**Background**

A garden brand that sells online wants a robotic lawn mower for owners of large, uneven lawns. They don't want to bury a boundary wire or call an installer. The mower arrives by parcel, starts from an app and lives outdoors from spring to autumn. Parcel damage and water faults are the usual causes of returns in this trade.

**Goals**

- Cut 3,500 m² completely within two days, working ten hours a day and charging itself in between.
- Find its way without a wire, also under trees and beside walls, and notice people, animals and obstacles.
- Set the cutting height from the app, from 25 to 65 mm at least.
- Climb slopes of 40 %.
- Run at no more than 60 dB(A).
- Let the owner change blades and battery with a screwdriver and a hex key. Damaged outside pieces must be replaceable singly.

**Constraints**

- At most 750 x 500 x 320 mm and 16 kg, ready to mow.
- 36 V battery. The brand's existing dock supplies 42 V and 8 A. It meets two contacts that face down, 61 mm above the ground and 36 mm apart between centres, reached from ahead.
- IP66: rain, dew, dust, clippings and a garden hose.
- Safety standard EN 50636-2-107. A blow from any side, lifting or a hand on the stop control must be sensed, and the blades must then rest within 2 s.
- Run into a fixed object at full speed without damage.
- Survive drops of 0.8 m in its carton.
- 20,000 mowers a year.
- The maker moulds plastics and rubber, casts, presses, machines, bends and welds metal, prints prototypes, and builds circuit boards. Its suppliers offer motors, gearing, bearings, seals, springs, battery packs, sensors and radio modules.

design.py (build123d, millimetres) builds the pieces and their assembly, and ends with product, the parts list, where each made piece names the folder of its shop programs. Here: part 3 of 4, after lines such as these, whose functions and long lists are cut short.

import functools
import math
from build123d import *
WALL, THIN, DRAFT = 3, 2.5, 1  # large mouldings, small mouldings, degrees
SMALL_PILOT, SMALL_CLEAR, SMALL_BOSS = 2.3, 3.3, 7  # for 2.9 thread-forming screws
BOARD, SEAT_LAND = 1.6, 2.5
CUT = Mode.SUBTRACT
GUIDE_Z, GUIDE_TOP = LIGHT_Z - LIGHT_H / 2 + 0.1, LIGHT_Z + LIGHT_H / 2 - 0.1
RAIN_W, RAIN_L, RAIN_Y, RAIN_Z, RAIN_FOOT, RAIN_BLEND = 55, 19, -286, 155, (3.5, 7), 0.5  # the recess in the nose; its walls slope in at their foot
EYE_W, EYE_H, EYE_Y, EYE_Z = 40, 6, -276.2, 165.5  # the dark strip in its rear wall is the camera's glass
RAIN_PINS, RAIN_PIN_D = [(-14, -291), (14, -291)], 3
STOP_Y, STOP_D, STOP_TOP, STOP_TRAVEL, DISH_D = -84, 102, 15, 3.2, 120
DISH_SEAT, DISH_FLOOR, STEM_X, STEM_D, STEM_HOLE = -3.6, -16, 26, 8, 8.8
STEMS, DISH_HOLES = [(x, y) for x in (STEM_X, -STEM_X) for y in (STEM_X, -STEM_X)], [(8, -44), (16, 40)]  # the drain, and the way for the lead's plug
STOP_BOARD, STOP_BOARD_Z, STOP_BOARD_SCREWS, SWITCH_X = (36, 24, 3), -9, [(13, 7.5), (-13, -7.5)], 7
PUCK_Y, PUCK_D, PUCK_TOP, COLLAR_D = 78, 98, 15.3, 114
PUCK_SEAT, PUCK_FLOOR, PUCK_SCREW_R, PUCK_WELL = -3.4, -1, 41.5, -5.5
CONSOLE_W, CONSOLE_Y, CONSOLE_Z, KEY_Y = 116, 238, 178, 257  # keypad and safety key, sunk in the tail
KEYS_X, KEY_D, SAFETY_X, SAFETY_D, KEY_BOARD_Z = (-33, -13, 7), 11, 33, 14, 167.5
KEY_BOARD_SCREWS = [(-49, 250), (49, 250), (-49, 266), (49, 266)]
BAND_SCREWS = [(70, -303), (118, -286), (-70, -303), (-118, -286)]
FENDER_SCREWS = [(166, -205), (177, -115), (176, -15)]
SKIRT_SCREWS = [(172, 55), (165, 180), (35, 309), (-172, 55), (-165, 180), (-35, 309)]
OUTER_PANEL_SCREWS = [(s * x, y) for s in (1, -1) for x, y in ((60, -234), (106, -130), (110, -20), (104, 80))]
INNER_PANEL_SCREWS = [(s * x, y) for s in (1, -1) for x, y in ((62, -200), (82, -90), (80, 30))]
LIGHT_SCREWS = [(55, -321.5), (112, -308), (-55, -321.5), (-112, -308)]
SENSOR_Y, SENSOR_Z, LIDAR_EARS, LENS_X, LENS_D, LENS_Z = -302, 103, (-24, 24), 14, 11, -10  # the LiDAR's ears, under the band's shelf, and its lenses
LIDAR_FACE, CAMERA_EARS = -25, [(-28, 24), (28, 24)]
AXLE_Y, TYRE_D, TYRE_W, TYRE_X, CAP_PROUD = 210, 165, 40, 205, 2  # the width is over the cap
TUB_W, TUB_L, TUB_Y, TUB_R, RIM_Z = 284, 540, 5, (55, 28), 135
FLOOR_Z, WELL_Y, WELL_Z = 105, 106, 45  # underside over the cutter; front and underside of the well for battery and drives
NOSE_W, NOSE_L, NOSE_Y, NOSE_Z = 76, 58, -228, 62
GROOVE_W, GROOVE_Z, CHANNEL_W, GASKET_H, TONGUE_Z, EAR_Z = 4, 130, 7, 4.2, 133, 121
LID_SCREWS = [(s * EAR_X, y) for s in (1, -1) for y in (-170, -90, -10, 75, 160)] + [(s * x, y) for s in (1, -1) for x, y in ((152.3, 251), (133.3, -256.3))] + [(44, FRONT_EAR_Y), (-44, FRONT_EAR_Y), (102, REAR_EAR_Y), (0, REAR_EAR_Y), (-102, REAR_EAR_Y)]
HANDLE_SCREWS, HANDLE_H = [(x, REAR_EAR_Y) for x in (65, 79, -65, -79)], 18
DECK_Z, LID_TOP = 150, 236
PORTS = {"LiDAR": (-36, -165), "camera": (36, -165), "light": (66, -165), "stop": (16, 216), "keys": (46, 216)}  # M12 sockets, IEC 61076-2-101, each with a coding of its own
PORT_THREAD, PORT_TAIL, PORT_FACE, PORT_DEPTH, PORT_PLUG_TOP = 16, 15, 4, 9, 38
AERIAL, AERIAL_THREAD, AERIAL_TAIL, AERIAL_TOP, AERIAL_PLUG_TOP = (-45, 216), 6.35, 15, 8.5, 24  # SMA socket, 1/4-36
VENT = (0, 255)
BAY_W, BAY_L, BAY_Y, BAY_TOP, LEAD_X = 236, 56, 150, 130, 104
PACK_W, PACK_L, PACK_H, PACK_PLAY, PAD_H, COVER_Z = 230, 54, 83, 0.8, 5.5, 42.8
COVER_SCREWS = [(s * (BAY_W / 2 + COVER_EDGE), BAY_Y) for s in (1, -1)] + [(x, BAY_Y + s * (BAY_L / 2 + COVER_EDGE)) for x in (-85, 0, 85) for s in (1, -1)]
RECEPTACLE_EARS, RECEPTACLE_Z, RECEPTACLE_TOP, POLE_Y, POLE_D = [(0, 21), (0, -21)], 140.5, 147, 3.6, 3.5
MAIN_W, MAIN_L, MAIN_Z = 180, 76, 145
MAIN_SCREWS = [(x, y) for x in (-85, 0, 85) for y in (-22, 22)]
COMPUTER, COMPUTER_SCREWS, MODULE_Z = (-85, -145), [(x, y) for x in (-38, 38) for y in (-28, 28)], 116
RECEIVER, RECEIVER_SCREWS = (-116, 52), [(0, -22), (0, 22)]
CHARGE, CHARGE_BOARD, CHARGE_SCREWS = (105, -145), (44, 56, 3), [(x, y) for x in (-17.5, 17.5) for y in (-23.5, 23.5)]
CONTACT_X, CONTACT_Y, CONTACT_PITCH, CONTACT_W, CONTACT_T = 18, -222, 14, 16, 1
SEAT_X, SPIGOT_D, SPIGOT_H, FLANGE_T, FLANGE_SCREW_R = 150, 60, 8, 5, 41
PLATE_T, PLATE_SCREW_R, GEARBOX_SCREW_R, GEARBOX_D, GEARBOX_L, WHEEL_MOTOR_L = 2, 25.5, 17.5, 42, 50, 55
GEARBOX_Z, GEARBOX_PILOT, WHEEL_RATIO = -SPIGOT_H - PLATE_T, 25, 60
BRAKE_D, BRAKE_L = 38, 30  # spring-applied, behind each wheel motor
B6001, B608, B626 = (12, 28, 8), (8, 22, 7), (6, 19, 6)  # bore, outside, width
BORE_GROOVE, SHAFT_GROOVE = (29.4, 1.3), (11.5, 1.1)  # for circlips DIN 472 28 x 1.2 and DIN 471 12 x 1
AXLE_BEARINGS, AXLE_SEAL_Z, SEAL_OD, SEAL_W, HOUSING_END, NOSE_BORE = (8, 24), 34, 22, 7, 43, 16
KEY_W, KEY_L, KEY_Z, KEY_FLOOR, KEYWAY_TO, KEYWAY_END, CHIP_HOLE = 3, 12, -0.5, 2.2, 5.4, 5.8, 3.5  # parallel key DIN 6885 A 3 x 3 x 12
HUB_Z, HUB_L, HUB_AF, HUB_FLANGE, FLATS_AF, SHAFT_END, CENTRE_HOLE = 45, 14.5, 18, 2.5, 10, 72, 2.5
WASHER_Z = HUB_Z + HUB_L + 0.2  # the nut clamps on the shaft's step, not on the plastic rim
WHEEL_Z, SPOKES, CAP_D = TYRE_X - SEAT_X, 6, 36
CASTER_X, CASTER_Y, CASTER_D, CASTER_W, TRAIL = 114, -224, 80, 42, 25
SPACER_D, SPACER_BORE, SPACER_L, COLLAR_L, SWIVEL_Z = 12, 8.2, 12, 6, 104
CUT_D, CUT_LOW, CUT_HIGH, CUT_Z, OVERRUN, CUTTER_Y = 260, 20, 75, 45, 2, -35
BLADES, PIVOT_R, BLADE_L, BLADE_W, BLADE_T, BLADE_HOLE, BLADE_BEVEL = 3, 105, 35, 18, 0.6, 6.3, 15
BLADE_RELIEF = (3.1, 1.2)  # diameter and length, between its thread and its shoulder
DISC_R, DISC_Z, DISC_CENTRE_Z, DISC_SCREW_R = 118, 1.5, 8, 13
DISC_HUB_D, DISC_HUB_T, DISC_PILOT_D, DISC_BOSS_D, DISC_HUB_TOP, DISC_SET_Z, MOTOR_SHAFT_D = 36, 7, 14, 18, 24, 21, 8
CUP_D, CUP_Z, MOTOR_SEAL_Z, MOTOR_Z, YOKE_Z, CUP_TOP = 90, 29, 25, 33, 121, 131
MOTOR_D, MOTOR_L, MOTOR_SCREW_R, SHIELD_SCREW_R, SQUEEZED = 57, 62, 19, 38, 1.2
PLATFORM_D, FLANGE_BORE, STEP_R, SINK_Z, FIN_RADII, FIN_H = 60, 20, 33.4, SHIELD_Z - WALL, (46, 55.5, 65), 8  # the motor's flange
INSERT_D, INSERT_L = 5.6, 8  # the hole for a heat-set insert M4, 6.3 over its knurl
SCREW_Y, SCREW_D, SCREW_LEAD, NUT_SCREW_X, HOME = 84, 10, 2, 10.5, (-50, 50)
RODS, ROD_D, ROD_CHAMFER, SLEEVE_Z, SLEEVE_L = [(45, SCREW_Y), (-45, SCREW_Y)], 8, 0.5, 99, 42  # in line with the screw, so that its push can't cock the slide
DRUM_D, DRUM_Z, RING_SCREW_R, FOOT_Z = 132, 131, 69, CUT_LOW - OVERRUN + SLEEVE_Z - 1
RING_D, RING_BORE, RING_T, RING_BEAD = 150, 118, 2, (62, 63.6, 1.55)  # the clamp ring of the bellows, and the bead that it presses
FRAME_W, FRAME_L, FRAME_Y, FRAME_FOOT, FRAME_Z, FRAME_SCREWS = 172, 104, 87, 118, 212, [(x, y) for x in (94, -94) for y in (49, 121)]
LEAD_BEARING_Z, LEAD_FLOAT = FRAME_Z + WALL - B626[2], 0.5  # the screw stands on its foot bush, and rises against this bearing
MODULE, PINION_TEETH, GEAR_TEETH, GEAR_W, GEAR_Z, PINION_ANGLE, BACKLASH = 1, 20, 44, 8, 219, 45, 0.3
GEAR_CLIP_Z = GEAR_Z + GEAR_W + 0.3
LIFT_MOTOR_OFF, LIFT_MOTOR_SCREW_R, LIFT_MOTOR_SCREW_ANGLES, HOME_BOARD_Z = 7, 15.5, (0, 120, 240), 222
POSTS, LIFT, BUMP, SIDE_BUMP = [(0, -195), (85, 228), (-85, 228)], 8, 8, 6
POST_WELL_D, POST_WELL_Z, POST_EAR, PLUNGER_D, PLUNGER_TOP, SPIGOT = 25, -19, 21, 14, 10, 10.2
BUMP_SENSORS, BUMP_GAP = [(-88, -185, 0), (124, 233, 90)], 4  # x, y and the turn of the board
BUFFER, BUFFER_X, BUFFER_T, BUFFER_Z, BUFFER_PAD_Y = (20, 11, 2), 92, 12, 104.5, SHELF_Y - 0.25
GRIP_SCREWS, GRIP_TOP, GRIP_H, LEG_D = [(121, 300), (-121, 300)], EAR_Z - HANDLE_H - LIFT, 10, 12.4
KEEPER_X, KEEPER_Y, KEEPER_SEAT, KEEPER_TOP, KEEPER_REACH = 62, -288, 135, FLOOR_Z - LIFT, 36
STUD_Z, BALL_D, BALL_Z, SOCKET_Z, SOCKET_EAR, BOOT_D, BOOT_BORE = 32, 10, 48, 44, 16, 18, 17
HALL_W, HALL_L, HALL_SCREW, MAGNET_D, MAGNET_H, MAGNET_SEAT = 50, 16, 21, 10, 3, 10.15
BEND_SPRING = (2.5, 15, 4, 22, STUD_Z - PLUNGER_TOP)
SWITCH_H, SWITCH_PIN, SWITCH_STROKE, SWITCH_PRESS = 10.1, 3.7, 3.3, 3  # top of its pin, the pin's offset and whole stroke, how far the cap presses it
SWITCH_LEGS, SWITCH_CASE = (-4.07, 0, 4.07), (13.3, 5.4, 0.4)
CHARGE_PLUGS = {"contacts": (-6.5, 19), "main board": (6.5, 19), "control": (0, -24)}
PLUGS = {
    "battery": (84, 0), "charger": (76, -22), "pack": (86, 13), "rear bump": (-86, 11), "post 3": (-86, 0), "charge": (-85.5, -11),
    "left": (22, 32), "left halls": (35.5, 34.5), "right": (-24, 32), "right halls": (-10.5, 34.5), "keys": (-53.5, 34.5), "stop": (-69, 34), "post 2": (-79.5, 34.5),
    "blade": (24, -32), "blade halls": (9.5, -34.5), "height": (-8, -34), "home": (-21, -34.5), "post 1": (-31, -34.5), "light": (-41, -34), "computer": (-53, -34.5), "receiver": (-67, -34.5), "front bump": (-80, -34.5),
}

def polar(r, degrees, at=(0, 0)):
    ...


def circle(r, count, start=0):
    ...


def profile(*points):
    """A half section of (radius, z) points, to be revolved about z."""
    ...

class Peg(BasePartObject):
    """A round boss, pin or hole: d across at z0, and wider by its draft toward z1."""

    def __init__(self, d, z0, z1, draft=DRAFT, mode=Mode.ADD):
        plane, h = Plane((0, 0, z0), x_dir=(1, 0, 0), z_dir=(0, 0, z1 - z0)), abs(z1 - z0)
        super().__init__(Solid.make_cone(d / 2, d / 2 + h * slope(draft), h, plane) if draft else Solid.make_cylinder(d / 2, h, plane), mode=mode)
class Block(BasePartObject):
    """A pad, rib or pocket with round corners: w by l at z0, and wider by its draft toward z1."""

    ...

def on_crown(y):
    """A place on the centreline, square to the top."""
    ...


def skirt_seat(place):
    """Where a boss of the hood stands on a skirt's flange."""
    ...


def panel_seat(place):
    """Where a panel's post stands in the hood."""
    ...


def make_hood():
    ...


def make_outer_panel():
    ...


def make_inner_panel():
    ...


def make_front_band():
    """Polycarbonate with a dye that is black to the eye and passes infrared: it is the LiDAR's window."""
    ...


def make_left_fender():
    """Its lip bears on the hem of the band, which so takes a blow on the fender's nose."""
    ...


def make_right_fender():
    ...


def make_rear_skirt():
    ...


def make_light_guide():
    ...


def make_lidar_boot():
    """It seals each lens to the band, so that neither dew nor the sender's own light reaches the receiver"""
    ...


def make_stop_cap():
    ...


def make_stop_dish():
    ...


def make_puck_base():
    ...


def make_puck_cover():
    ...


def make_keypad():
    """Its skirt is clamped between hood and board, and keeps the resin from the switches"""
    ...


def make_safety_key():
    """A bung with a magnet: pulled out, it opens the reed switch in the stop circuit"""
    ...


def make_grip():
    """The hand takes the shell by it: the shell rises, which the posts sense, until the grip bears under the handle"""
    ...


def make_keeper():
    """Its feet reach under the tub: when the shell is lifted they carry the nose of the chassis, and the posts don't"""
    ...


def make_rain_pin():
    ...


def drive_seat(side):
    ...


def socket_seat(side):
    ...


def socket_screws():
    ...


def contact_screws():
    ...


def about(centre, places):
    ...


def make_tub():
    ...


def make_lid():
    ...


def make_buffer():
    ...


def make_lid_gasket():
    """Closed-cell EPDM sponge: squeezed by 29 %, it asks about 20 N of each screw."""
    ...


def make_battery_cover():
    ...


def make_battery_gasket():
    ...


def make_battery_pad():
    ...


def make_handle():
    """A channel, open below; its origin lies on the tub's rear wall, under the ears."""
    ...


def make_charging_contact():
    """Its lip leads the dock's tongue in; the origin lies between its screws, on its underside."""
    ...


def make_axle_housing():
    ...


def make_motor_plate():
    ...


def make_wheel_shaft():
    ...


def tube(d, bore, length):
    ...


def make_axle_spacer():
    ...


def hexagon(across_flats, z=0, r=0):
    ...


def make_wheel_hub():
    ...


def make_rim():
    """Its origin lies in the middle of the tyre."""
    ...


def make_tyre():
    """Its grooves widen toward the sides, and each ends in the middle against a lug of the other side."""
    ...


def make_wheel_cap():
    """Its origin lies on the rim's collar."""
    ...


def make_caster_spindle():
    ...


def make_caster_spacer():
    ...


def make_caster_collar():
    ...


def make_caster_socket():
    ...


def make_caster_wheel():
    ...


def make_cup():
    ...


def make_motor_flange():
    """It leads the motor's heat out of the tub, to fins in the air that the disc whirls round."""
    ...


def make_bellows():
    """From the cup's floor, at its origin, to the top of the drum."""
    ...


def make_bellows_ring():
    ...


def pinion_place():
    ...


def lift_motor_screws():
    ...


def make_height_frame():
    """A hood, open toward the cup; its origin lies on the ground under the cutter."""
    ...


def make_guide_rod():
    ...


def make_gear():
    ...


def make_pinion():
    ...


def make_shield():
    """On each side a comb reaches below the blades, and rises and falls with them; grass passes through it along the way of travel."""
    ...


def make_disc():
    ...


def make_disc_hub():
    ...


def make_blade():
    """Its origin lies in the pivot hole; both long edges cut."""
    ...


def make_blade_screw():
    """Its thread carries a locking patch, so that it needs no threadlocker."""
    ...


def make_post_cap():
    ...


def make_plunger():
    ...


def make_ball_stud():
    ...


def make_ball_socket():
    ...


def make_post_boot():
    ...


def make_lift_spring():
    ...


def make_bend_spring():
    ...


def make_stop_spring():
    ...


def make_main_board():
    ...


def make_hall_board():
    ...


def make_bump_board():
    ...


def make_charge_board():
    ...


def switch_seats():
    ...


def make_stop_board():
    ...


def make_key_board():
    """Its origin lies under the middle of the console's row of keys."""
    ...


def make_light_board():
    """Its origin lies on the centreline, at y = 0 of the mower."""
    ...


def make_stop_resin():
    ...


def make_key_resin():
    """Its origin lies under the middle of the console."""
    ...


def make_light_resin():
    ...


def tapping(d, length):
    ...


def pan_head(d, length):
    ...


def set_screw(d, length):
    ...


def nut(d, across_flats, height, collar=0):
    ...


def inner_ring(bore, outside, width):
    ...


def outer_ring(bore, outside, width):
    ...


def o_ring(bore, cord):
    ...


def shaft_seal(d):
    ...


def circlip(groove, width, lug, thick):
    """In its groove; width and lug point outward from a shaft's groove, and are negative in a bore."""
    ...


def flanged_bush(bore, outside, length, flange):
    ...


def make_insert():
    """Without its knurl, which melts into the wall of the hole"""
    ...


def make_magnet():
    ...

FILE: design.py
def make_panel_socket():
    """Its flange seals on z = 0."""
    r, floor = PORT_THREAD / 2, PORT_FACE - PORT_DEPTH
    with BuildPart() as part:
        revolve(profile((0, -PORT_TAIL), (r, -PORT_TAIL), (r, 0), (r + 2, 0), (r + 2, PORT_FACE - 0.4), (r + 1.6, PORT_FACE), (6, PORT_FACE), (6, floor), (4.2, floor), (4.2, PORT_FACE - 0.5), (0, PORT_FACE - 0.5)))
    return part.part


def make_lead_plug():
    """Moulded onto its lead; it stands in its socket."""
    tip = PORT_FACE - PORT_DEPTH + 0.5
    with BuildPart() as part:
        revolve(profile((0, PORT_FACE), (4.35, PORT_FACE), (4.35, tip), (6, tip), (6, PORT_FACE), (7.4, PORT_FACE), (7.4, 14), (6.8, 14), (6.8, 27), (4, PORT_PLUG_TOP), (0, PORT_PLUG_TOP)))
    return part.part


def make_aerial_socket():
    """Its collar seals under the lid, whose top is z = 0."""
    r = AERIAL_THREAD / 2
    with BuildPart() as part:
        revolve(profile((0, -AERIAL_TAIL), (2.3, -AERIAL_TAIL), (2.3, -WALL - 2), (r, -WALL - 2), (r, AERIAL_TOP), (0, AERIAL_TOP)))
        extrude(hexagon(9.5, -WALL - 2), 2, dir=(0, 0, 1))
    return part.part


def make_aerial_plug():
    with BuildPart() as part:
        extrude(hexagon(8, AERIAL_TOP - 5), 8, dir=(0, 0, 1))
        Peg(5, AERIAL_TOP + 3, AERIAL_PLUG_TOP, 0)
        Peg(AERIAL_THREAD, AERIAL_TOP - 5, AERIAL_TOP, 0, CUT)
    return part.part


def make_rain_socket():
    """Pushed onto a rain pin's tail; its origin is the pin's."""
    with BuildPart() as part:
        Peg(5.5, -14.5, -3.5, 0)
        Peg(RAIN_PIN_D, -11.5, -3.5, 0, CUT)
    return part.part


def make_vent():
    with BuildPart() as part:
        revolve(profile((3, -9), (6, -9), (6, 0), (8, 0), (8, 5), (7, 6.5), (0, 6.5), (0, 4), (3, 4)))
    return part.part


def make_ring_terminal():
    with BuildPart() as part:
        Peg(8.5, 0, 0.8, 0)
        with Locations((7, 0)):
            Block(9, 4, 0, 0, 0.8, 0)
        with Locations((9, 0)):
            Block(5, 4, 1, 0, 3.6, 0)
        Peg(4.3, 0, 0.8, 0, CUT)
    return part.part


def make_gearbox():
    """Its face lies on z = 0: four M4 on a circle of 35, round a boss of 25."""
    with BuildPart() as part:
        revolve(profile((4.05, 2), (GEARBOX_PILOT / 2, 2), (GEARBOX_PILOT / 2, 0), (GEARBOX_D / 2, 0), (GEARBOX_D / 2, -GEARBOX_L), (3, -GEARBOX_L), (3, 4 - GEARBOX_L), (16.5, 4 - GEARBOX_L), (16.5, -10), (4.05, -10)))
        with PolarLocations(GEARBOX_SCREW_R, 4):
            Peg(4, -8, 0, 0, CUT)
    return part.part


def make_coupling_key():
    """In its place on the gearbox's shaft."""
    with BuildPart() as part:
        with BuildSketch(Plane((KEY_FLOOR, 0, KEY_Z - GEARBOX_Z), x_dir=(0, 0, 1), z_dir=(1, 0, 0))):
            SlotOverall(KEY_L, KEY_W)
        extrude(amount=KEY_W)
    return part.part


def make_gearbox_output():
    """The planet carriers, and a keyed shaft 8 x 20."""
    with BuildPart() as part:
        revolve(profile((0, 20), (3.7, 20), (3.99, 19.7), (3.99, -10.1), (16, -10.1), (16, 4.5 - GEARBOX_L), (3, 4.5 - GEARBOX_L), (3, -34), (0, -34)))
        add(make_coupling_key(), mode=CUT)
    return part.part

def motor_case(d, z0, z1, rotor_d, shaft_d):
    """A brushless motor's can with its stator, from its face at z0 to its end at z1."""
    way = math.copysign(1, z1 - z0)
    with BuildPart() as part:
        revolve(profile((shaft_d / 2 + 0.05, z0), (d / 2, z0), (d / 2, z1 - 8 * way), (d / 2 - 1.5, z1 - 8 * way), (d / 2 - 1.5, z1), (0, z1), (0, z1 - 4 * way), (shaft_d / 2 + 0.05, z1 - 4 * way), (shaft_d / 2 + 0.05, z1 - 12 * way), (rotor_d / 2 + 0.5, z1 - 12 * way), (rotor_d / 2 + 0.5, z0 + 9 * way), (shaft_d / 2 + 0.05, z0 + 9 * way)))
    return part.part


def make_wheel_motor():
    """With its brake behind it."""
    end = -GEARBOX_L - WHEEL_MOTOR_L
    with BuildPart() as part:
        add(motor_case(GEARBOX_D, -GEARBOX_L, end, 20, 5))
        Peg(BRAKE_D, end, end - BRAKE_L, 0)
    return part.part


def make_wheel_rotor():
    end = -GEARBOX_L - WHEEL_MOTOR_L
    with BuildPart() as part:
        Peg(5, end + 4.1, -35, 0)
        Peg(20, end + 12.1, -GEARBOX_L - 9.1, 0)
    return part.part


def make_blade_motor():
    with BuildPart() as part:
        add(motor_case(MOTOR_D, 0, MOTOR_L, 28, 10))
        revolve(profile((5.05, -1), (12, -1), (12, 0), (5.05, 0)))
        with PolarLocations(MOTOR_SCREW_R, 4):
            Peg(4, 0, 8, 0, CUT)
    return part.part


def make_blade_rotor():
    """A shaft of 10 in the seal, and of 8 with a flat in the hub; its end is tapped M4."""
    end, step = DISC_CENTRE_Z + 0.5 - MOTOR_Z, DISC_HUB_TOP - MOTOR_Z
    with BuildPart() as part:
        Peg(MOTOR_SHAFT_D - 0.02, end, step, 0)
        Peg(10, step, MOTOR_L - 4.1, 0)
        Peg(28, 9.1, MOTOR_L - 12.1, 0)
        with Locations((5.5, 0)):
            Block(4, 10, 0, end, step, 0, CUT)
        Peg(4, end, end + 10.5, 0, CUT)
    return part.part


def make_lift_motor():
    """Its face lies on z = 0; the gearbox's middle lies off the shaft, toward +x."""
    with BuildPart() as part:
        Peg(12, 0, 6, 0)
        with Locations((LIFT_MOTOR_OFF, 0)):
            Peg(37, -22, 0, 0)
            Peg(34.5, -53, -22, 0)
            Peg(31, -66, -53, 0)  # encoder
            with Locations(*[polar(LIFT_MOTOR_SCREW_R, a) for a in LIFT_MOTOR_SCREW_ANGLES]):
                Peg(3, -4, 0, 0, CUT)
        Peg(6.1, -4, 6, 0, CUT)
    return part.part


def make_lift_motor_shaft():
    with BuildPart() as part:
        Peg(6, -3.95, 15, 0)
        with Locations((4.5, 0)):
            Block(4, 8, 0, GEAR_Z - FRAME_Z, 15, 0, CUT)
    return part.part


def make_lead_screw():
    """Sold with both ends turned to 6; the upper one has a flat and a groove for a circlip."""
    groove = GEAR_CLIP_Z
    with BuildPart() as part:
        Peg(6, FOOT_Z - 5, groove + 2.5, 0)
        Peg(SCREW_D, FOOT_Z + 1, LEAD_BEARING_Z - LEAD_FLOAT, 0)
        revolve(profile((2.85, groove), (4, groove), (4, groove + 0.8), (2.85, groove + 0.8)), mode=CUT)
        with Locations((4, 0)):
            Block(4, 8, 0, LEAD_BEARING_Z + B626[2], groove + 3, 0, CUT)
    return part.part


def make_lead_nut():
    with BuildPart() as part:
        revolve(profile((SCREW_D / 2, 3.5), (14, 3.5), (14, 0), (7, 0), (7, -12), (SCREW_D / 2, -12)))
        with Locations((NUT_SCREW_X, 0), (-NUT_SCREW_X, 0)):
            Peg(SMALL_CLEAR, 0, 3.5, 0, CUT)
    return part.part


def make_battery():
    with BuildPart() as part:
        Block(PACK_W, PACK_L, 5, 0, PACK_H, 0)
        Block(25, 40, 2, -1.2, 0, 0)  # pull strap, lying flat
        with Locations((LEAD_X, 0)):
            Block(12, 22, 2, PACK_H, PACK_H + 9, 0)  # keyed plug
            with Locations((0, POLE_Y), (0, -POLE_Y)):
                Peg(POLE_D, PACK_H, PACK_H + 9, 0, CUT)
    return part.part


def make_receptacle():
    """The battery plugs into it as it is pushed home; the origin lies under its ears."""
    mouth, floor = BAY_TOP + WALL + 0.5 - RECEPTACLE_Z, BAY_TOP + 9.5 - RECEPTACLE_Z
    with BuildPart() as part:
        Block(17, 27, 3, mouth, RECEPTACLE_TOP - RECEPTACLE_Z, 0)
        Block(9, 2 * RECEPTACLE_EARS[0][1] + 9, 4, 0, THIN, 0)
        Block(13, 23, 2, floor, mouth, 6, CUT)
        with Locations(*RECEPTACLE_EARS):
            Peg(SMALL_CLEAR, 0, THIN, 0, CUT)
        with Locations((0, POLE_Y), (0, -POLE_Y)):
            Peg(POLE_D, floor, RECEPTACLE_TOP - RECEPTACLE_Z, 0, CUT)
    return part.part


def make_receptacle_pin():
    with BuildPart() as part:
        Peg(POLE_D, BAY_TOP + 2 - RECEPTACLE_Z, RECEPTACLE_TOP - RECEPTACLE_Z, 0)
        chamfer(part.edges().sort_by(Axis.Z)[0], 0.8)
    return part.part


def make_computer():
    with BuildPart() as part:
        Block(84, 64, 3, 0, BOARD, 0)
        Block(56, 46, 2, BOARD, 6, 0)
        with GridLocations(0, 5.4, 1, 9):
            Block(56, 1.6, 0, 6, 19, 0)  # heat sink
        with Locations((37, -12), (37, 4), (-8, 27.5)):
            Block(9, 8, 0, BOARD, 8, 0)  # sockets
        with Locations(*COMPUTER_SCREWS):
            Peg(3.2, 0, BOARD, 0, CUT)
    return part.part


def make_receiver():
    with BuildPart() as part:
        Block(32, 52, 2, 0, BOARD, 0)
        Block(18, 23, 1, BOARD, 4.5, 0)
        with Locations((10, 19), (-10, 19)):
            Block(7, 7, 0, BOARD, 8, 0)  # sockets
        with Locations(*RECEIVER_SCREWS):
            Peg(3.2, 0, BOARD, 0, CUT)
    return part.part


def make_antenna():
    with BuildPart() as part:
        revolve(profile((1.6, -10), (6, -10), (6, 0), (33, 0), (33, 2), (27, 2), (27, 8), (19, 8), (19, 13), (0, 13), (0, -6), (1.6, -6)))
    return part.part


def make_lidar():
    """A sealed head that looks toward -y; its origin lies on top of its ears."""
    with BuildPart() as part:
        with Locations((0, LIDAR_FACE + 10)):
            Block(60, 20, 2, -18, -1, 0)
        with Locations((0, -2)):
            Block(60, 12, 2, -THIN, 0, 0)
        with Locations(*[Location((side * LENS_X, LIDAR_FACE, LENS_Z), (90, 0, 0)) for side in (1, -1)]):
            Peg(LENS_D, 0, 2, 0)
        with Locations(*[(x, 0) for x in LIDAR_EARS]):
            Peg(3.2, -THIN, 0, 0, CUT)
    return part.part


def make_camera():
    """A sealed head that looks toward -y; its origin lies in the middle of its own glass."""
    (x, y), _ = CAMERA_EARS
    with BuildPart() as part:
        with BuildSketch(Plane.XZ):
            SlotOverall(EYE_W - 0.4, EYE_H - 0.4)
        extrude(amount=-4)
        with Locations((0, 16)):
            Block(44, 24, 2, -8, EYE_H / 2, 0)
        with Locations((0, y)):
            Block(2 * abs(x) + 8, 7, 3, -THIN, 0, 0)
        with Locations(*CAMERA_EARS):
            Peg(3.2, -THIN, 0, 0, CUT)
    return part.part


def make_switch():
    """It stands on z = 0."""
    with BuildPart() as part:
        Block(*SWITCH_CASE, 0, 6.5, 0)
        with Locations(*[(x, 0) for x in SWITCH_LEGS]):
            Block(0.5, 1.2, 0, -3.5, 0, 0)
        with Locations((-SWITCH_PIN, 0)):
            Peg(2.1, 1, 6.5, 0, CUT)
    return part.part


def make_switch_pin():
    with BuildPart() as part:
        with Locations((-SWITCH_PIN, 0)):
            Peg(2, 4.5, SWITCH_H, 0)
    return part.part


# ---------------------------------------------------------------- assembly

FLIP = Rot(180, 0, 0)
SIDES = (1, -1)  # left, right


def at(places, z, turn=Rot()):
    return [Pos(*place, z) * turn for place in places]


def within(frames, *places):
    """Each place in each frame; a number is a height on the frame's axis."""
    return [frame * (place if isinstance(place, Location) else Pos(0, 0, place)) for frame in frames for place in places]


def copies(name, *numbers):
    return [f"{name}-{k}" for k in numbers]


def first(name, count):
    return copies(name, *range(1, count + 1))


def share(name, count, k):
    """The copies that go into unit k, where each unit takes count."""
    return copies(name, *range((k - 1) * count + 1, k * count + 1))


def xyz(place):
    return [round(v, 3) + 0 for v in (place.position if isinstance(place, Location) else place)]


def put(names, way, travel):
    return {"put": [names] if isinstance(names, str) else names, "from": xyz(way), "travel": travel}


def made(name, material, finish, **more):
    return {name: {"folder": name.lower().replace(" ", "_"), "material": material, "finish": finish, **more}}


def bought(name, material, finish, grams, **more):
    return {"bought": name, "material": material, "finish": finish, "grams": grams, **more}


def thread(d, pitch, start, end, male=False):
    return {"male": male, "d": d, "pitch": pitch, "from": xyz(start), "to": xyz(end)}


def tapped(d, places, z0, z1):
    return [thread(d, {3: 0.5, 4: 0.7}[d], (*place, z0), (*place, z1)) for place in places]


def cable(d, colour, *runs):
    """Each run is a body and the points that the cable passes on it."""
    path = [(body, Vector(xyz(point))) for body, *points in runs for point in points]
    legs = [b - a for (_, a), (_, b) in zip(path, path[1:])]
    ways = [(a / a.dot(a) + b / b.dot(b)).normalized() for a, b in zip([legs[0], *legs], [*legs, legs[-1]])]
    return {"d": d, "finish": f"{colour} plastic", "through": [[body, xyz(point), xyz(way)] for (body, point), way in zip(path, ways)]}


def plug(name, dy=0):
    return PLUGS[name][0], BAY_Y + PLUGS[name][1] + dy, MAIN_Z + BOARD + 6


def above(port):
    """The way down into the plug of a lead."""
    place, top = (PORTS[port], PORT_PLUG_TOP) if port in PORTS else (AERIAL, AERIAL_PLUG_TOP)
    return [(*place, DECK_Z + top + z) for z in (4, 0)]


def beneath(port):
    """The way down out of its socket."""
    place, tail = (PORTS[port], PORT_TAIL) if port in PORTS else (AERIAL, AERIAL_TAIL)
    return [(*place, DECK_Z - tail - z) for z in (0, 3)]


def charge_plug(name, dx=0, up=12):
    return CHARGE[0] + CHARGE_PLUGS[name][0] + dx, CHARGE[1] + CHARGE_PLUGS[name][1], MODULE_Z + BOARD + up


if __name__ == "__main__":
    stop, puck = on_crown(STOP_Y), on_crown(PUCK_Y)
    drives = [drive_seat(side) for side in SIDES]
    casters = at([(side * CASTER_X, CASTER_Y) for side in SIDES], 0)
    axles = within(casters, Location((0, -TRAIL, CASTER_D / 2), (0, 90, 0)))
    posts = at(POSTS, DECK_Z)
    cutter, frame = Pos(0, CUTTER_Y, CUT_Z), Pos(0, CUTTER_Y, 0)
    lead, pinion = frame * Pos(0, SCREW_Y), frame * Location((*pinion_place(), 0), PINION_ANGLE)
    pivots = within([cutter], *PolarLocations(PIVOT_R, BLADES).locations)
    stems = within([stop], *at(STEMS, DISH_FLOOR))
    stop_board, switches = stop * Pos(0, 0, STOP_BOARD_Z), within([stop], *switch_seats())
    hall_boards = within(posts, Location((0, 0, POST_WELL_Z - WALL), (180, 0, 90))) + [frame * Pos(*HOME, HOME_BOARD_Z + BOARD) * FLIP]
    bump_boards = [Location((x, y, DECK_Z - WALL), turn) * FLIP for x, y, turn in BUMP_SENSORS]
    hall_screws = at([(HALL_SCREW, 0), (-HALL_SCREW, 0)], BOARD)
    safety_key = Pos(SAFETY_X, KEY_Y, CONSOLE_Z - WALL)
    light_z = GUIDE_Z - BOARD
    skirt_screws = BAND_SCREWS + SKIRT_SCREWS + [(side * x, y) for side in SIDES for x, y in FENDER_SCREWS]
    sensor_screws = [(x, SENSOR_Y, SENSOR_Z - THIN) for x in LIDAR_EARS] + [(x, EYE_Y + y, EYE_Z - THIN) for x, y in CAMERA_EARS]
    ports = at(PORTS.values(), DECK_Z)
    rings = within(casters, SWIVEL_Z, SWIVEL_Z + B608[2] + SPACER_L), within(axles, SPACER_L / 2, -SPACER_L / 2 - B608[2])

    plain_studs, live_studs, stud_z = contact_screws()[::2], contact_screws()[1::2], NOSE_Z + WALL + 0.8
    receptacle = Pos(LEAD_X, BAY_Y, RECEPTACLE_Z)

    screw_39x9, screw_39x13, screw_39x16 = (tapping(3.9, length) for length in (9.5, 13, 16))
    screw_29x9 = tapping(2.9, 9.5)
    screw_m3x6, screw_m3x8 = pan_head(3, 6), pan_head(3, 8)
    screw_m4x8, screw_m4x10, screw_m4x12, screw_m4x16 = (pan_head(4, length) for length in (8, 10, 12, 16))
    nut_m4, nut_m8, nut_m12 = nut(4, 7, 3.2, 1.8), nut(8, 13, 6.8, 2.4), nut(12, 18, 6)
    set_screw_m4, washer_m4, magnet = set_screw(4, 5), tube(12, 4.3, 1), make_magnet()

    def each(places, piece):
        return [place * piece for place in places]

    assembly = Compound(children=[
        # chassis
        Pos() * make_tub(),  # Tub-1
        Pos() * make_lid(),  # Lid-1
        Pos(0, 0, GROOVE_Z) * make_lid_gasket(),  # Lid gasket-1
        *each(at(LID_SCREWS, RIM_Z + WALL), screw_39x16),  # Lid screw
        Pos(0, TUB_Y + TUB_L / 2, EAR_Z) * make_handle(),  # Handle-1
        *each(at(HANDLE_SCREWS, EAR_Z - WALL, FLIP), screw_39x16),  # Handle screw
        *each(ports, make_panel_socket()),  # Panel socket
        *each(within(ports, Pos(0, 0, -WALL) * FLIP), nut(PORT_THREAD, 19, 3)),  # Socket nut
        *each(ports, make_lead_plug()),  # Lead plug
        Pos(*AERIAL, DECK_Z) * make_aerial_socket(),  # Aerial socket-1
        Pos(*AERIAL, DECK_Z) * nut(AERIAL_THREAD, 8, 2),  # Aerial nut-1
        Pos(*AERIAL, DECK_Z) * make_aerial_plug(),  # Aerial plug-1
        Pos(*VENT, DECK_Z) * make_vent(),  # Vent-1
        Pos(*VENT, DECK_Z - WALL) * FLIP * nut_m12,  # Gland nut-1
        *each([Location((side * BUFFER_X, BUFFER_PAD_Y, BUFFER_Z + BUFFER[1] / 2), (-90, 0, 0)) for side in SIDES], make_buffer()),  # Buffer
        # battery, boards and charging contacts
        Pos(0, BAY_Y, BAY_TOP - PACK_H) * make_battery(),  # Battery-1
        receptacle * make_receptacle(),  # Receptacle-1
        *each(within([receptacle], Pos(0, POLE_Y), Pos(0, -POLE_Y)), make_receptacle_pin()),  # Receptacle pin
        *each(within([receptacle], *at(RECEPTACLE_EARS, THIN)), screw_29x9),  # Receptacle screw
        Pos(0, BAY_Y, COVER_Z) * make_battery_cover(),  # Battery cover-1
        Pos(0, BAY_Y, COVER_Z) * make_battery_gasket(),  # Battery gasket-1
        *each(at([(side * PACK_W / 4, BAY_Y) for side in SIDES], COVER_Z), make_battery_pad()),  # Battery pad
        *each(at(COVER_SCREWS, COVER_Z - WALL, FLIP), screw_39x16),  # Cover screw
        Pos(0, BAY_Y, MAIN_Z) * make_main_board(),  # Main board-1
        *each(at(about((0, BAY_Y), MAIN_SCREWS), MAIN_Z + BOARD), screw_29x9),  # Main board screw
        Pos(*COMPUTER, MODULE_Z) * make_computer(),  # Vision computer-1
        Pos(*RECEIVER, MODULE_Z) * make_receiver(),  # RTK receiver-1
        Pos(*CHARGE, MODULE_Z) * make_charge_board(),  # Charge board-1
        *each(at(about(COMPUTER, COMPUTER_SCREWS) + about(RECEIVER, RECEIVER_SCREWS) + about(CHARGE, CHARGE_SCREWS), MODULE_Z + BOARD), screw_29x9),  # Module screw
        *each(hall_boards, make_hall_board()),  # Hall board
        *each(bump_boards, make_bump_board()),  # Bump board
        *each(within(hall_boards[:3] + bump_boards, *hall_screws) + within([frame * Pos(*HOME, HOME_BOARD_Z)], *hall_screws), screw_29x9),  # Hall board screw
        *each(at([(side * CONTACT_X, CONTACT_Y) for side in SIDES], NOSE_Z - CONTACT_T), make_charging_contact()),  # Charging contact
        *each(at(plain_studs, NOSE_Z - CONTACT_T, FLIP), screw_m4x12),  # Contact screw
        *each(at(live_studs, NOSE_Z - CONTACT_T, FLIP), screw_m4x16),  # Terminal screw
        *each(at(contact_screws(), NOSE_Z + 0.58), o_ring(4, 1.5)),  # Contact O-ring
        *each(at(contact_screws(), NOSE_Z + WALL), tube(9, 4.3, 0.8)),  # Contact washer
        *each(at(live_studs, stud_z), nut(4, 7, 3.2)),  # Terminal nut
        *each(at(live_studs, stud_z + 3.2, Rot(0, 0, -90)), make_ring_terminal()),  # Ring terminal
        *each(at(plain_studs, stud_z) + at(live_studs, stud_z + 4), nut_m4),  # Contact nut
        # drive units and wheels
        *each(drives, make_axle_housing()),  # Axle housing
        *each(within(drives, -0.78), o_ring(SPIGOT_D, 2)),  # Housing O-ring
        *each(within(drives, *at(circle(FLANGE_SCREW_R, 4, 45), FLANGE_T)), screw_39x13),  # Housing screw
        *each(within(drives, GEARBOX_Z), make_motor_plate()),  # Motor plate
        *each(within(drives, *at(circle(PLATE_SCREW_R, 4, 45), GEARBOX_Z, FLIP)), screw_m3x8),  # Plate screw
        *each(within(drives, *at(circle(GEARBOX_SCREW_R, 4), -SPIGOT_H)), screw_m4x8),  # Gearbox screw
        *each(within(drives, GEARBOX_Z), make_gearbox()),  # Gearbox
        *each(within(drives, GEARBOX_Z), make_gearbox_output()),  # Gearbox output
        *each(within(drives, GEARBOX_Z), make_wheel_motor()),  # Wheel motor
        *each(within(drives, GEARBOX_Z), make_wheel_rotor()),  # Wheel rotor
        *each(drives, make_wheel_shaft()),  # Wheel shaft
        *each(within(drives, GEARBOX_Z), make_coupling_key()),  # Coupling key
        *each(within(drives, *AXLE_BEARINGS), inner_ring(*B6001)),  # Axle inner ring
        *each(within(drives, *AXLE_BEARINGS), outer_ring(*B6001)),  # Axle outer ring
        *each(within(drives, AXLE_BEARINGS[0] + B6001[2]), make_axle_spacer()),  # Axle spacer
        *each(within(drives, AXLE_BEARINGS[0] - 1.2), circlip(BORE_GROOVE[0], -2.9, -4.8, 1.2)),  # Bore circlip
        *each(within(drives, AXLE_BEARINGS[1] + B6001[2]), circlip(SHAFT_GROOVE[0], 2.1, 3.3, 1)),  # Shaft circlip
        *each(within(drives, Pos(0, 0, AXLE_SEAL_Z + SEAL_W) * FLIP), shaft_seal(B6001[0])),  # Axle seal
        *each(within(drives, HUB_Z), make_wheel_hub()),  # Wheel hub
        *each(within(drives, WHEEL_Z), make_rim()),  # Rim
        *each(within(drives, WHEEL_Z), make_tyre()),  # Tyre
        *each(within(drives, WASHER_Z), tube(24, 8.4, 2)),  # Wheel washer
        *each(within(drives, WASHER_Z + 2), nut_m8),  # Wheel nut
        *each(within(drives, WHEEL_Z + TYRE_W / 2 - CAP_PROUD), make_wheel_cap()),  # Wheel cap
        # casters
        *each(map(socket_seat, SIDES), make_caster_socket()),  # Caster socket
        *each(within(map(socket_seat, SIDES), *at(socket_screws(), FLOOR_Z - WALL, FLIP)), screw_39x16),  # Caster screw
        *each(casters, make_caster_spindle()),  # Caster spindle
        *each(within(casters, SWIVEL_Z - COLLAR_L) + within(axles, SPACER_L / 2 + B608[2]), make_caster_collar()),  # Caster collar
        *each(within(casters, SWIVEL_Z + B608[2]) + within(axles, -SPACER_L / 2), make_caster_spacer()),  # Caster spacer
        *each(rings[0], inner_ring(*B608)),  # Swivel inner ring
        *each(rings[0], outer_ring(*B608)),  # Swivel outer ring
        *each(rings[1], inner_ring(*B608)),  # Caster inner ring
        *each(rings[1], outer_ring(*B608)),  # Caster outer ring
        *each(axles, make_caster_wheel()),  # Caster wheel
        *each(within(casters, SWIVEL_Z + 2 * B608[2] + SPACER_L) + within(axles, Pos(0, 0, -SPACER_L / 2 - B608[2]) * FLIP), nut_m8),  # Caster nut
        # cutter
        cutter * make_cup(),  # Cup-1
        *each(within([cutter], *at(RODS, SLEEVE_Z + SLEEVE_L), *at(RODS, SLEEVE_Z, FLIP)), flanged_bush(ROD_D, 10, 10, 15)),  # Guide bush
        cutter * Pos(0, SCREW_Y, YOKE_Z + WALL) * make_lead_nut(),  # Lead nut-1
        *each(within([cutter], *at([(side * NUT_SCREW_X, SCREW_Y) for side in SIDES], YOKE_Z + WALL + 3.5)), screw_29x9),  # Lead nut screw
        cutter * Pos(*HOME, CUP_TOP) * magnet,  # Home magnet-1
        cutter * Pos(0, 0, MOTOR_Z) * make_blade_motor(),  # Blade motor-1
        cutter * Pos(0, 0, MOTOR_Z) * make_blade_rotor(),  # Blade rotor-1
        cutter * make_motor_flange(),  # Motor flange-1
        cutter * Pos(0, 0, CUP_Z + 0.78) * o_ring(PLATFORM_D, 2),  # Flange O-ring-1
        *each(within([cutter], *at(circle(MOTOR_SCREW_R, 4), CUP_Z, FLIP)), screw_m4x10),  # Blade motor screw
        *each(within([cutter], *at(circle(MOTOR_SCREW_R, 4), MOTOR_Z - 0.58)), o_ring(5, 1.5)),  # Motor O-ring
        cutter * Pos(0, 0, MOTOR_SEAL_Z) * shaft_seal(10),  # Motor seal-1
        cutter * make_shield(),  # Shield-1
        *each(within([cutter], *at(circle(SHIELD_SCREW_R, 4, 45), SINK_Z, FLIP)), screw_39x16),  # Shield screw
        cutter * make_disc_hub(),  # Disc hub-1
        cutter * Location((MOTOR_SHAFT_D / 2 + 4.5, 0, DISC_SET_Z), (0, 90, 0)) * set_screw_m4,  # Hub set screw-1
        cutter * Pos(0, 0, DISC_CENTRE_Z - 1) * washer_m4,  # Hub washer-1
        cutter * Pos(0, 0, DISC_CENTRE_Z - 1) * FLIP * screw_m4x10,  # Hub screw-1
        cutter * make_disc(),  # Disc-1
        *each(within([cutter], *at(circle(DISC_SCREW_R, 3, 60), DISC_CENTRE_Z, FLIP)), screw_m4x10),  # Disc screw
        *each(within(pivots, Pos(0, 0, DISC_Z) * FLIP), make_insert()),  # Blade insert
        *each(pivots, make_blade()),  # Blade
        *each(pivots, make_blade_screw()),  # Blade screw
        cutter * Pos(0, 0, CUP_Z) * make_bellows(),  # Bellows-1
        frame * Pos(0, 0, DRUM_Z + SQUEEZED) * make_bellows_ring(),  # Bellows ring-1
        *each(within([frame], *at(circle(RING_SCREW_R, 6), DRUM_Z + SQUEEZED + RING_T)), screw_39x13),  # Ring screw
        # height drive
        frame * make_height_frame(),  # Height frame-1
        *each(within([frame], *at(FRAME_SCREWS, FRAME_FOOT + WALL)), screw_39x13),  # Frame screw
        *each(within([frame], *at(RODS, FLOOR_Z + WALL)), make_guide_rod()),  # Guide rod
        lead * make_lead_screw(),  # Lead screw-1
        lead * Pos(0, 0, FOOT_Z) * flanged_bush(6, 8, 6, 12),  # Foot bush-1
        lead * Pos(0, 0, LEAD_BEARING_Z) * inner_ring(*B626),  # Lead inner ring-1
        lead * Pos(0, 0, LEAD_BEARING_Z) * outer_ring(*B626),  # Lead outer ring-1
        lead * Pos(0, 0, GEAR_Z) * make_gear(),  # Gear-1
        lead * Pos(0, 0, GEAR_CLIP_Z) * circlip(5.7, 1.3, 2.7, 0.7),  # Gear circlip-1
        pinion * Pos(0, 0, FRAME_Z) * make_lift_motor(),  # Height motor-1
        pinion * Pos(0, 0, FRAME_Z) * make_lift_motor_shaft(),  # Height motor shaft-1
        pinion * Pos(0, 0, GEAR_Z) * make_pinion(),  # Pinion-1
        *each(within([frame], *at(lift_motor_screws(), FRAME_Z + WALL)), screw_m3x6),  # Height motor screw
        # shell posts
        *each(posts, make_post_cap()),  # Post cap
        *each(within(posts, *at([(POST_EAR, 0), (-POST_EAR, 0)], WALL)), screw_29x9),  # Post screw
        *each(within(posts, -0.58), o_ring(26, 1.5)),  # Post O-ring
        *each(posts, make_plunger()),  # Plunger
        *each(within(posts, POST_WELL_Z), magnet),  # Post magnet
        *each(within(posts, POST_WELL_Z + WALL), make_lift_spring()),  # Lift spring
        *each(within(posts, PLUNGER_TOP), make_bend_spring()),  # Bend spring
        *each(posts, make_ball_stud()),  # Ball stud
        *each(posts, make_post_boot()),  # Post boot
        *each(posts, make_ball_socket()),  # Ball socket
        *each(within(posts, *at([(SOCKET_EAR, 0), (-SOCKET_EAR, 0)], SOCKET_Z - WALL, FLIP)), screw_39x13),  # Socket screw
        # shell
        Pos() * make_hood(),  # Hood-1
        *each([Pos(x, y, DECK_Z + BUMP_GAP) for x, y, _ in BUMP_SENSORS], magnet),  # Bump magnet
        Pos() * make_outer_panel(),  # Outer panel-1
        Pos() * make_inner_panel(),  # Inner panel-1
        *each(within(map(panel_seat, OUTER_PANEL_SCREWS + INNER_PANEL_SCREWS), Pos(0, 0, -WALL) * FLIP), screw_39x13),  # Panel screw
        Pos() * make_front_band(),  # Front band-1
        Pos() * make_left_fender(),  # Left fender-1
        Pos() * make_right_fender(),  # Right fender-1
        Pos() * make_rear_skirt(),  # Rear skirt-1
        *each(within(map(skirt_seat, skirt_screws), Pos(0, 0, -WALL) * FLIP), screw_39x13),  # Skirt screw
        Pos() * make_grip(),  # Grip-1
        *each(within(map(skirt_seat, GRIP_SCREWS), Pos(0, 0, -2 * WALL) * FLIP), screw_39x16),  # Grip screw
        Pos() * make_keeper(),  # Keeper-1
        *each(at([(side * KEEPER_X, KEEPER_Y) for side in SIDES], KEEPER_SEAT - WALL, FLIP), screw_39x16),  # Keeper screw
        Pos() * make_light_guide(),  # Light guide-1
        Pos(0, 0, light_z) * make_light_board(),  # Light board-1
        *each(at(LIGHT_SCREWS, light_z, FLIP), screw_39x13),  # Light screw
        Pos() * make_light_resin(),  # Light resin-1
        Pos(0, SENSOR_Y, SENSOR_Z) * make_lidar(),  # LiDAR-1
        Pos() * make_lidar_boot(),  # LiDAR boot-1
        Pos(0, EYE_Y, EYE_Z) * make_camera(),  # Camera-1
        *each([Pos(place) * FLIP for place in sensor_screws], screw_29x9),  # Sensor screw
        *each(at(RAIN_PINS, RAIN_Z), make_rain_pin()),  # Rain pin
        *each(at(RAIN_PINS, RAIN_Z), make_rain_socket()),  # Rain socket
        Pos() * make_keypad(),  # Keypad-1
        Pos(0, KEY_Y, KEY_BOARD_Z - BOARD) * make_key_board(),  # Key board-1

        *each(at(KEY_BOARD_SCREWS, KEY_BOARD_Z - BOARD, FLIP), screw_29x9),  # Key board screw
        Pos(0, KEY_Y) * make_key_resin(),  # Key resin-1
        safety_key * make_safety_key(),  # Safety key-1
        safety_key * magnet,  # Key magnet-1
        # antenna puck
        puck * make_puck_base(),  # Puck base-1
        puck * make_puck_cover(),  # Puck cover-1
        puck * Pos(0, 0, PUCK_FLOOR - 0.58) * o_ring(94, 1.5),  # Puck O-ring-1
        *each(within([puck], *at(circle(PUCK_SCREW_R, 3, 30), PUCK_SEAT, FLIP)), screw_29x9),  # Puck screw
        puck * Pos(0, 0, PUCK_WELL) * make_antenna(),  # Antenna-1
        puck * Pos(0, 0, PUCK_WELL - THIN) * FLIP * nut_m12,  # Antenna nut-1
        # stop cap
        stop * make_stop_dish(),  # Stop dish-1
        stop * make_stop_cap(),  # Stop cap-1
        *each(stems, make_stop_spring()),  # Stop spring
        *each(within(stems, -THIN - 1), washer_m4),  # Stem washer
        *each(within(stems, Pos(0, 0, -THIN - 1) * FLIP), screw_39x9),  # Stem screw
        stop_board * make_stop_board(),  # Stop board-1
        *each(within([stop_board], *at(STOP_BOARD_SCREWS, BOARD)), screw_29x9),  # Stop board screw
        *each(switches, make_switch()),  # Stop switch
        *each(switches, make_switch_pin()),  # Switch pin
        stop * make_stop_resin(),  # Stop resin-1
    ])

    UP, DOWN, AHEAD, BEHIND, LEFT = Vector(0, 0, 1), Vector(0, 0, -1), Vector(0, -1, 0), Vector(0, 1, 0), Vector(1, 0, 0)
    stop_up, puck_up = Plane(stop).z_dir, Plane(puck).z_dir
    UNITS = ((1, "left", LEFT), (2, "right", -LEFT))
    BLACK, SKIRT, RUBBER = "#202022 plastic", "#2b2b2d plastic", "black rubber"
    WHEEL_UNIT = "brushless planetary gear motor 42 mm, 36 V, 35 W, 3500 rpm, gearbox 60:1, Hall sensors, spring-applied brake 12 V 0.1 N m"
    BLADE_UNIT = "brushless motor 57 mm, 36 V, 120 W, 2400 rpm, 0.45 N m, Hall sensors and thermistor"
    HEIGHT_UNIT = "spur gearbox motor with encoder, 37 mm, 12 V, 200 rpm, 0.18 N m, D shaft 6 x 15"
    LEAD_UNIT = "lead screw Tr10x2 with flanged nut, ends turned"
    RECEPTACLE_UNIT = "blind-mate power connector, two floating 30 A pins and a signal contact"
    SWITCH_UNIT = "sealed long-stroke switch, changeover, 0.1 A 30 V, IP67, board pins"
    PORT_UNIT = "M12 panel socket with lock nut, front mount, M16 x 1.5, IP67"
    AERIAL_UNIT = "SMA bulkhead socket with O-ring and nut, IP67"
    STANDARD = {
        "TAPPING 3.9x16": ("Lid screw", "Handle screw", "Cover screw", "Caster screw", "Shield screw", "Grip screw", "Keeper screw"),
        "TAPPING 3.9x13": ("Housing screw", "Ring screw", "Frame screw", "Socket screw", "Panel screw", "Skirt screw", "Light screw"),
        "TAPPING 3.9x9.5": ("Stem screw",),
        "TAPPING 2.9x9.5": ("Main board screw", "Module screw", "Hall board screw", "Lead nut screw", "Post screw", "Sensor screw", "Puck screw", "Key board screw", "Stop board screw", "Receptacle screw"),
        "ISO7045 M3x6 with locking patch": ("Height motor screw",),
        "ISO7045 M3x8 with locking patch": ("Plate screw",),
        "ISO7045 M4x8 with locking patch": ("Gearbox screw",),
        "ISO7045 M4x10 with locking patch": ("Blade motor screw", "Hub screw", "Disc screw"),
        "ISO4026 M4x5 with locking patch": ("Hub set screw",),
        "ISO4032 M4": ("Terminal nut",),
        "ISO10511 M4": ("Contact nut",),
        "ISO7040 M8": ("Wheel nut", "Caster nut"),
        "ISO4035 M12x1.5": ("Gland nut", "Antenna nut"),
        "ISO7089 M4": ("Contact washer",),
        "MAGNET 10x3": ("Home magnet", "Post magnet", "Bump magnet", "Key magnet"),
        "ORING 4x1.5": ("Contact O-ring",),
        "ORING 5x1.5": ("Motor O-ring",),
        "ORING 26x1.5": ("Post O-ring",),
        "ORING 60x2": ("Housing O-ring", "Flange O-ring"),
        "ORING 94x1.5": ("Puck O-ring",),
    }
    BEARINGS = [("Axle", "6001-2RS, 12 x 28 x 8", 21), ("Swivel", "608-2RS, 8 x 22 x 7", 12), ("Caster", "608-2RS, 8 x 22 x 7", 12), ("Lead", "626-2RS, 6 x 19 x 6", 8)]
    large_washer = bought("large or penny washer ISO7093 M4, 12 x 1, zinc steel", "mild steel", "zinc steel", 0.77)
    stroke = [CUT_LOW - OVERRUN - CUT_Z, CUT_HIGH + OVERRUN - CUT_Z]  # from stop to stop; it mows from CUT_LOW to CUT_HIGH
    one = lambda *names, k=1: [f"{name}-{k}" for name in names]
    bearing = lambda name, k: [f"{name} inner ring-{k}", f"{name} outer ring-{k}"]

    knee, balls = (PLUNGER_TOP + STUD_Z) / 2, within(posts, BALL_Z)
    lean, side_lean = (round(math.degrees(math.asin(far / (BALL_Z - knee)))) for far in (BUMP, SIDE_BUMP))  # of the posts, when the shell is bumped
    POST_NAMES = ("front post", "left post", "right post")

    def drive_steps(k, side, out):
        return [
            {"group": f"{side} shaft", "steps": [
                {"put": one("Wheel shaft", k=k)},
                put(bearing("Axle", 2 * k - 1), out, 70),
                put(f"Axle spacer-{k}", out, 60),
                put(bearing("Axle", 2 * k), out, 55),
                put(f"Shaft circlip-{k}", out, 45),
            ]},
            {"group": f"{side} motor", "steps": [
                {"put": one("Gearbox", "Gearbox output", "Wheel motor", "Wheel rotor", k=k)},
                put(f"Coupling key-{k}", drives[k - 1].x_axis.direction, 25),
                put(f"Motor plate-{k}", out, 25),
                put(share("Gearbox screw", 4, k), out, 25),
            ]},
            {"group": f"{side} drive", "steps": [
                {"put": one("Axle housing", k=k)},
                put(f"Axle seal-{k}", -out, 55),
                put(f"@{side} shaft", -out, 85),
                put(f"Bore circlip-{k}", -out, 20),
                put(f"@{side} motor", -out, 25),
                put(share("Plate screw", 4, k), -out, 145),
                put(f"Housing O-ring-{k}", -out, 150),
            ]},
            put(f"@{side} drive", out, 155),
            put(share("Housing screw", 4, k), out, 20),
        ]

    def caster_steps(k, side, out):
        return [
            {"group": f"{side} socket", "steps": [
                {"put": one("Caster socket", k=k)},
                put(bearing("Swivel", 2 * k - 1), DOWN, 15),
                put(f"Caster spacer-{k}", UP, 25),
                put(bearing("Swivel", 2 * k), UP, 15),
            ]},
            {"group": f"{side} caster", "steps": [
                {"put": one("Caster spindle", k=k)},
                put(f"Caster collar-{k}", UP, 45),
                put(f"Caster collar-{k + 2}", -LEFT, 45),
                put(f"@{side} socket", UP, 45),
                put(f"Caster nut-{k}", UP, 15),
            ]},
            put(f"@{side} caster", DOWN, 45),
            put(share("Caster screw", 3, k), DOWN, 17),
            {"group": f"{side} roller", "steps": [
                {"put": one("Caster wheel", k=k)},
                put(bearing("Caster", 2 * k - 1), LEFT, 20),
                put(f"Caster spacer-{k + 2}", -LEFT, 30),
                put(bearing("Caster", 2 * k), -LEFT, 20),
            ]},
            put(f"@{side} roller", -LEFT, 45),
            put(f"Caster nut-{k + 2}", -LEFT, 20),
        ]

    def wheel_steps(k, side, out):
        return [
            put(f"Wheel hub-{k}", out, 30),
            {"group": f"{side} wheel", "steps": [{"put": one("Rim", k=k)}, put(f"Tyre-{k}", out, 45)]},  # the tyre is moulded onto the rim
            put(f"@{side} wheel", out, 45),
            put(f"Wheel washer-{k}", out, 20),
            put(f"Wheel nut-{k}", out, 20),
            put(f"Wheel cap-{k}", out, 15),
        ]

    def post_steps(k):
        return [
            {"group": f"post {k}", "steps": [
                {"put": one("Plunger", k=k)},
                put(f"Post magnet-{k}", DOWN, 10),
                put(f"Lift spring-{k}", UP, 35),
                put(f"Post cap-{k}", UP, 30),
                put(f"Post O-ring-{k}", DOWN, 25),
                *[{**put(name, UP, 10), "lead": BEND_SPRING[0], "at": xyz(posts[k - 1])} for name in one("Bend spring", "Ball stud", k=k)],
                put(f"Post boot-{k}", UP, 50),
            ]},
            put(f"@post {k}", UP, 25),
            put(share("Post screw", 2, k), UP, 15),
        ]

    product = {
        "name": "Robotic lawn mower",
        "yearly": 20000,
        "pieces": {
            **made("Hood", "ASA", "#454547 plastic"),
            **made("Outer panel", "ASA", "#38383a plastic"),
            **made("Inner panel", "ASA", "#38383a plastic"),
            **made("Front band", "PC", "#1d1d1f plastic"),
            **made("Left fender", "ASA", SKIRT),
            **made("Right fender", "ASA", SKIRT),
            **made("Rear skirt", "ASA", SKIRT),
            **made("Light guide", "PC", "white plastic"),
            **made("LiDAR boot", "rubber EPDM", RUBBER),
            **made("Grip", "PA6-GF30", BLACK),
            **made("Keeper", "PA6-GF30", BLACK),
            **made("Stop cap", "ASA", "#f2601e plastic"),
            **made("Stop dish", "ASA", SKIRT),
            **made("Puck base", "ASA", SKIRT),
            **made("Puck cover", "ASA", "#38383a plastic"),
            **made("Keypad", "silicone", "grey rubber"),
            **made("Safety key", "TPU", "#f2601e plastic"),
            **made("Rain pin", "stainless steel 304", "stainless steel"),
            **made("Tub", "PP-GF30", BLACK),
            **made("Lid", "PC-ABS", "#55575a plastic"),
            **made("Lid gasket", "foam", "black foam"),
            **made("Buffer", "rubber EPDM", RUBBER),
            **made("Battery cover", "PC-ABS", BLACK),
            **made("Battery gasket", "foam", "black foam"),
            **made("Battery pad", "foam", "grey foam"),
            **made("Handle", "PA6-GF30", BLACK),
            **made("Charging contact", "brass C260", "nickel"),
            **made("Axle housing", "aluminium A380", "aluminium", threads=tapped(3, circle(PLATE_SCREW_R, 4, 45), -SPIGOT_H, 0)),
            **made("Motor plate", "galvanised steel DX51D", "zinc steel"),
            **made("Wheel shaft", "stainless steel 303", "stainless steel"),
            **made("Axle spacer", "stainless steel 304", "stainless steel"),
            **made("Wheel hub", "sintered stainless steel", "stainless steel"),
            **made("Rim", "PP-GF30", BLACK),
            **made("Tyre", "TPE", "#1c1c1c rubber"),
            **made("Wheel cap", "TPU", BLACK),
            **made("Caster socket", "PA6-GF30", BLACK),
            **made("Caster spindle", "stainless steel 304", "stainless steel"),
            **made("Caster collar", "stainless steel 304", "stainless steel"),
            **made("Caster spacer", "stainless steel 304", "stainless steel"),
            **made("Caster wheel", "PP", BLACK),
            **made("Cup", "PA6-GF30", BLACK),
            **made("Motor flange", "aluminium A380", "aluminium"),
            **made("Shield", "PP-GF30", BLACK),
            **made("Disc hub", "aluminium 6061-T6", "aluminium"),
            **made("Disc", "PA6-GF30", BLACK),
            **made("Blade", "stainless steel 420", "stainless steel"),
            **made("Blade screw", "stainless steel 304", "stainless steel", threads=[thread(4, 0.7, (0, 0, DISC_Z + 7.5), (0, 0, DISC_Z + BLADE_RELIEF[1]), True)]),
            **made("Bellows", "rubber EPDM", RUBBER),
            **made("Bellows ring", "galvanised steel DX51D", "zinc steel"),
            **made("Height frame", "PA6-GF30", BLACK),
            **made("Guide rod", "stainless steel 304", "stainless steel"),
            **made("Gear", "acetal (POM)", "white plastic"),
            **made("Pinion", "PA6", "#e8e2d0 plastic"),
            **made("Post cap", "acetal (POM)", BLACK),
            **made("Plunger", "PA6", "#e8e2d0 plastic"),
            **made("Ball stud", "acetal (POM)", "white plastic"),
            **made("Ball socket", "TPU", BLACK),
            **made("Post boot", "rubber EPDM", RUBBER),
            **made("Lift spring", "stainless steel 304", "stainless steel"),
            **made("Bend spring", "stainless steel 304", "stainless steel", flexible=True),
            **made("Stop spring", "stainless steel 304", "stainless steel"),
            **made("Main board", "FR4", "green"),
            **made("Hall board", "FR4", "green"),
            **made("Bump board", "FR4", "green"),
            **made("Charge board", "FR4", "green"),
            **made("Stop board", "FR4", "green"),
            **made("Key board", "FR4", "green"),
            **made("Light board", "FR4", "green"),
            **{name: {"bought": part} for part, names in STANDARD.items() for name in names},
            **{f"{name} {ring} ring": bought(f"sealed ball bearing {kind}", "steel", "steel", round(part * grams, 1)) for name, kind, grams in BEARINGS for ring, part in (("inner", 0.35), ("outer", 0.65))},
            **{name: bought(f"brass pan head screw M4 x {length}, ISO 7045", "brass", "brass", grams, threads=[thread(4, 0.7, (0, 0, 0), (0, 0, -length), True)]) for name, length, grams in (("Contact screw", 12, 2), ("Terminal screw", 16, 2.4))},
            "Coupling key": bought("parallel key DIN6885 A 3 x 3 x 12, steel C45", "steel C45", "bright steel", 0.8),  # the size that comes with such a gearbox
            "Hub washer": large_washer,
            "Stem washer": large_washer,
            "Wheel washer": bought("large or penny washer ISO7093 M8, 24 x 2, zinc steel", "mild steel", "zinc steel", 6.23),
            "Bore circlip": bought("bore circlip DIN 472 28 x 1.2, groove 29.4 x 1.3", "spring steel", "blackened steel", 1.8, flexible=True),
            "Shaft circlip": bought("shaft circlip DIN 471 12 x 1, groove 11.5 x 1.1", "spring steel", "blackened steel", 0.5, flexible=True),
            "Gear circlip": bought("shaft circlip DIN 471 6 x 0.7, groove 5.7 x 0.8", "spring steel", "blackened steel", 0.14, flexible=True),
            "Axle seal": bought("rotary shaft seal 12 x 22 x 7, type AS, nbr", "rubber", RUBBER, 4.1),
            "Motor seal": bought("rotary shaft seal 10 x 22 x 7, type AS, nbr", "rubber", RUBBER, 4.6),
            "Guide bush": bought("flanged plain bush 8 x 10 x 10, flange 15, plastic", "filled pa6 with solid lubricant", "dark grey plastic", 0.55),
            "Foot bush": bought("flanged plain bush 6 x 8 x 6, flange 12, plastic", "filled pa6 with solid lubricant", "dark grey plastic", 0.28),
            "Ring terminal": bought("uninsulated ring terminal M4, 2.5 mm2", "copper", "tin", 0.8),
            "Rain socket": bought("push-on socket for a 3 mm pin, in a rubber sleeve", "brass in a rubber sleeve", RUBBER, 0.8),
            "Vent": bought("membrane vent M12 x 1.5, IP68", "PA6", BLACK, 2, threads=[thread(12, 1.5, (0, 0, 0), (0, 0, -9), True)]),
            "Panel socket": bought(PORT_UNIT, "brass", "nickel", 21, threads=[thread(PORT_THREAD, 1.5, (0, 0, 0), (0, 0, -PORT_TAIL), True), thread(12, 1, (0, 0, PORT_FACE), (0, 0, PORT_FACE - PORT_DEPTH))]),
            "Socket nut": bought("lock nut M16 x 1.5, 19 across flats, brass", "brass", "nickel", 2.8, threads=[thread(PORT_THREAD, 1.5, (0, 0, 0), (0, 0, 3))]),
            "Lead plug": bought("M12 straight plug, moulded onto its lead, IP67", "TPU", BLACK, 14, threads=[thread(12, 1, (0, 0, PORT_FACE), (0, 0, PORT_FACE - PORT_DEPTH + 0.5), True)]),
            "Aerial socket": bought(AERIAL_UNIT, "brass", "gold", 4, threads=[thread(AERIAL_THREAD, 25.4 / 36, (0, 0, -WALL), (0, 0, AERIAL_TOP), True)]),
            "Aerial nut": bought("SMA lock nut 1/4-36, brass", "brass", "gold", 0.4, threads=[thread(AERIAL_THREAD, 25.4 / 36, (0, 0, 0), (0, 0, 2))]),
            "Aerial plug": bought("SMA plug, sealed onto the antenna's lead, IP67", "brass", "gold", 3.5, threads=[thread(AERIAL_THREAD, 25.4 / 36, (0, 0, AERIAL_TOP - 5), (0, 0, AERIAL_TOP))]),
            "Blade insert": bought("brass heat-set insert M4 x 8, 6.3 over its knurl, for a hole of 5.6", "brass", "brass", 1, threads=tapped(4, [(0, 0)], 0, -INSERT_L)),
            **{f"{name} resin": bought("clear polyurethane potting resin", "polyurethane resin", "clear", grams) for name, grams in (("Stop", 10), ("Key", 30), ("Light", 23))},
            "Gearbox": bought(WHEEL_UNIT, "steel", "steel", 210, threads=tapped(4, circle(GEARBOX_SCREW_R, 4), 0, -8)),
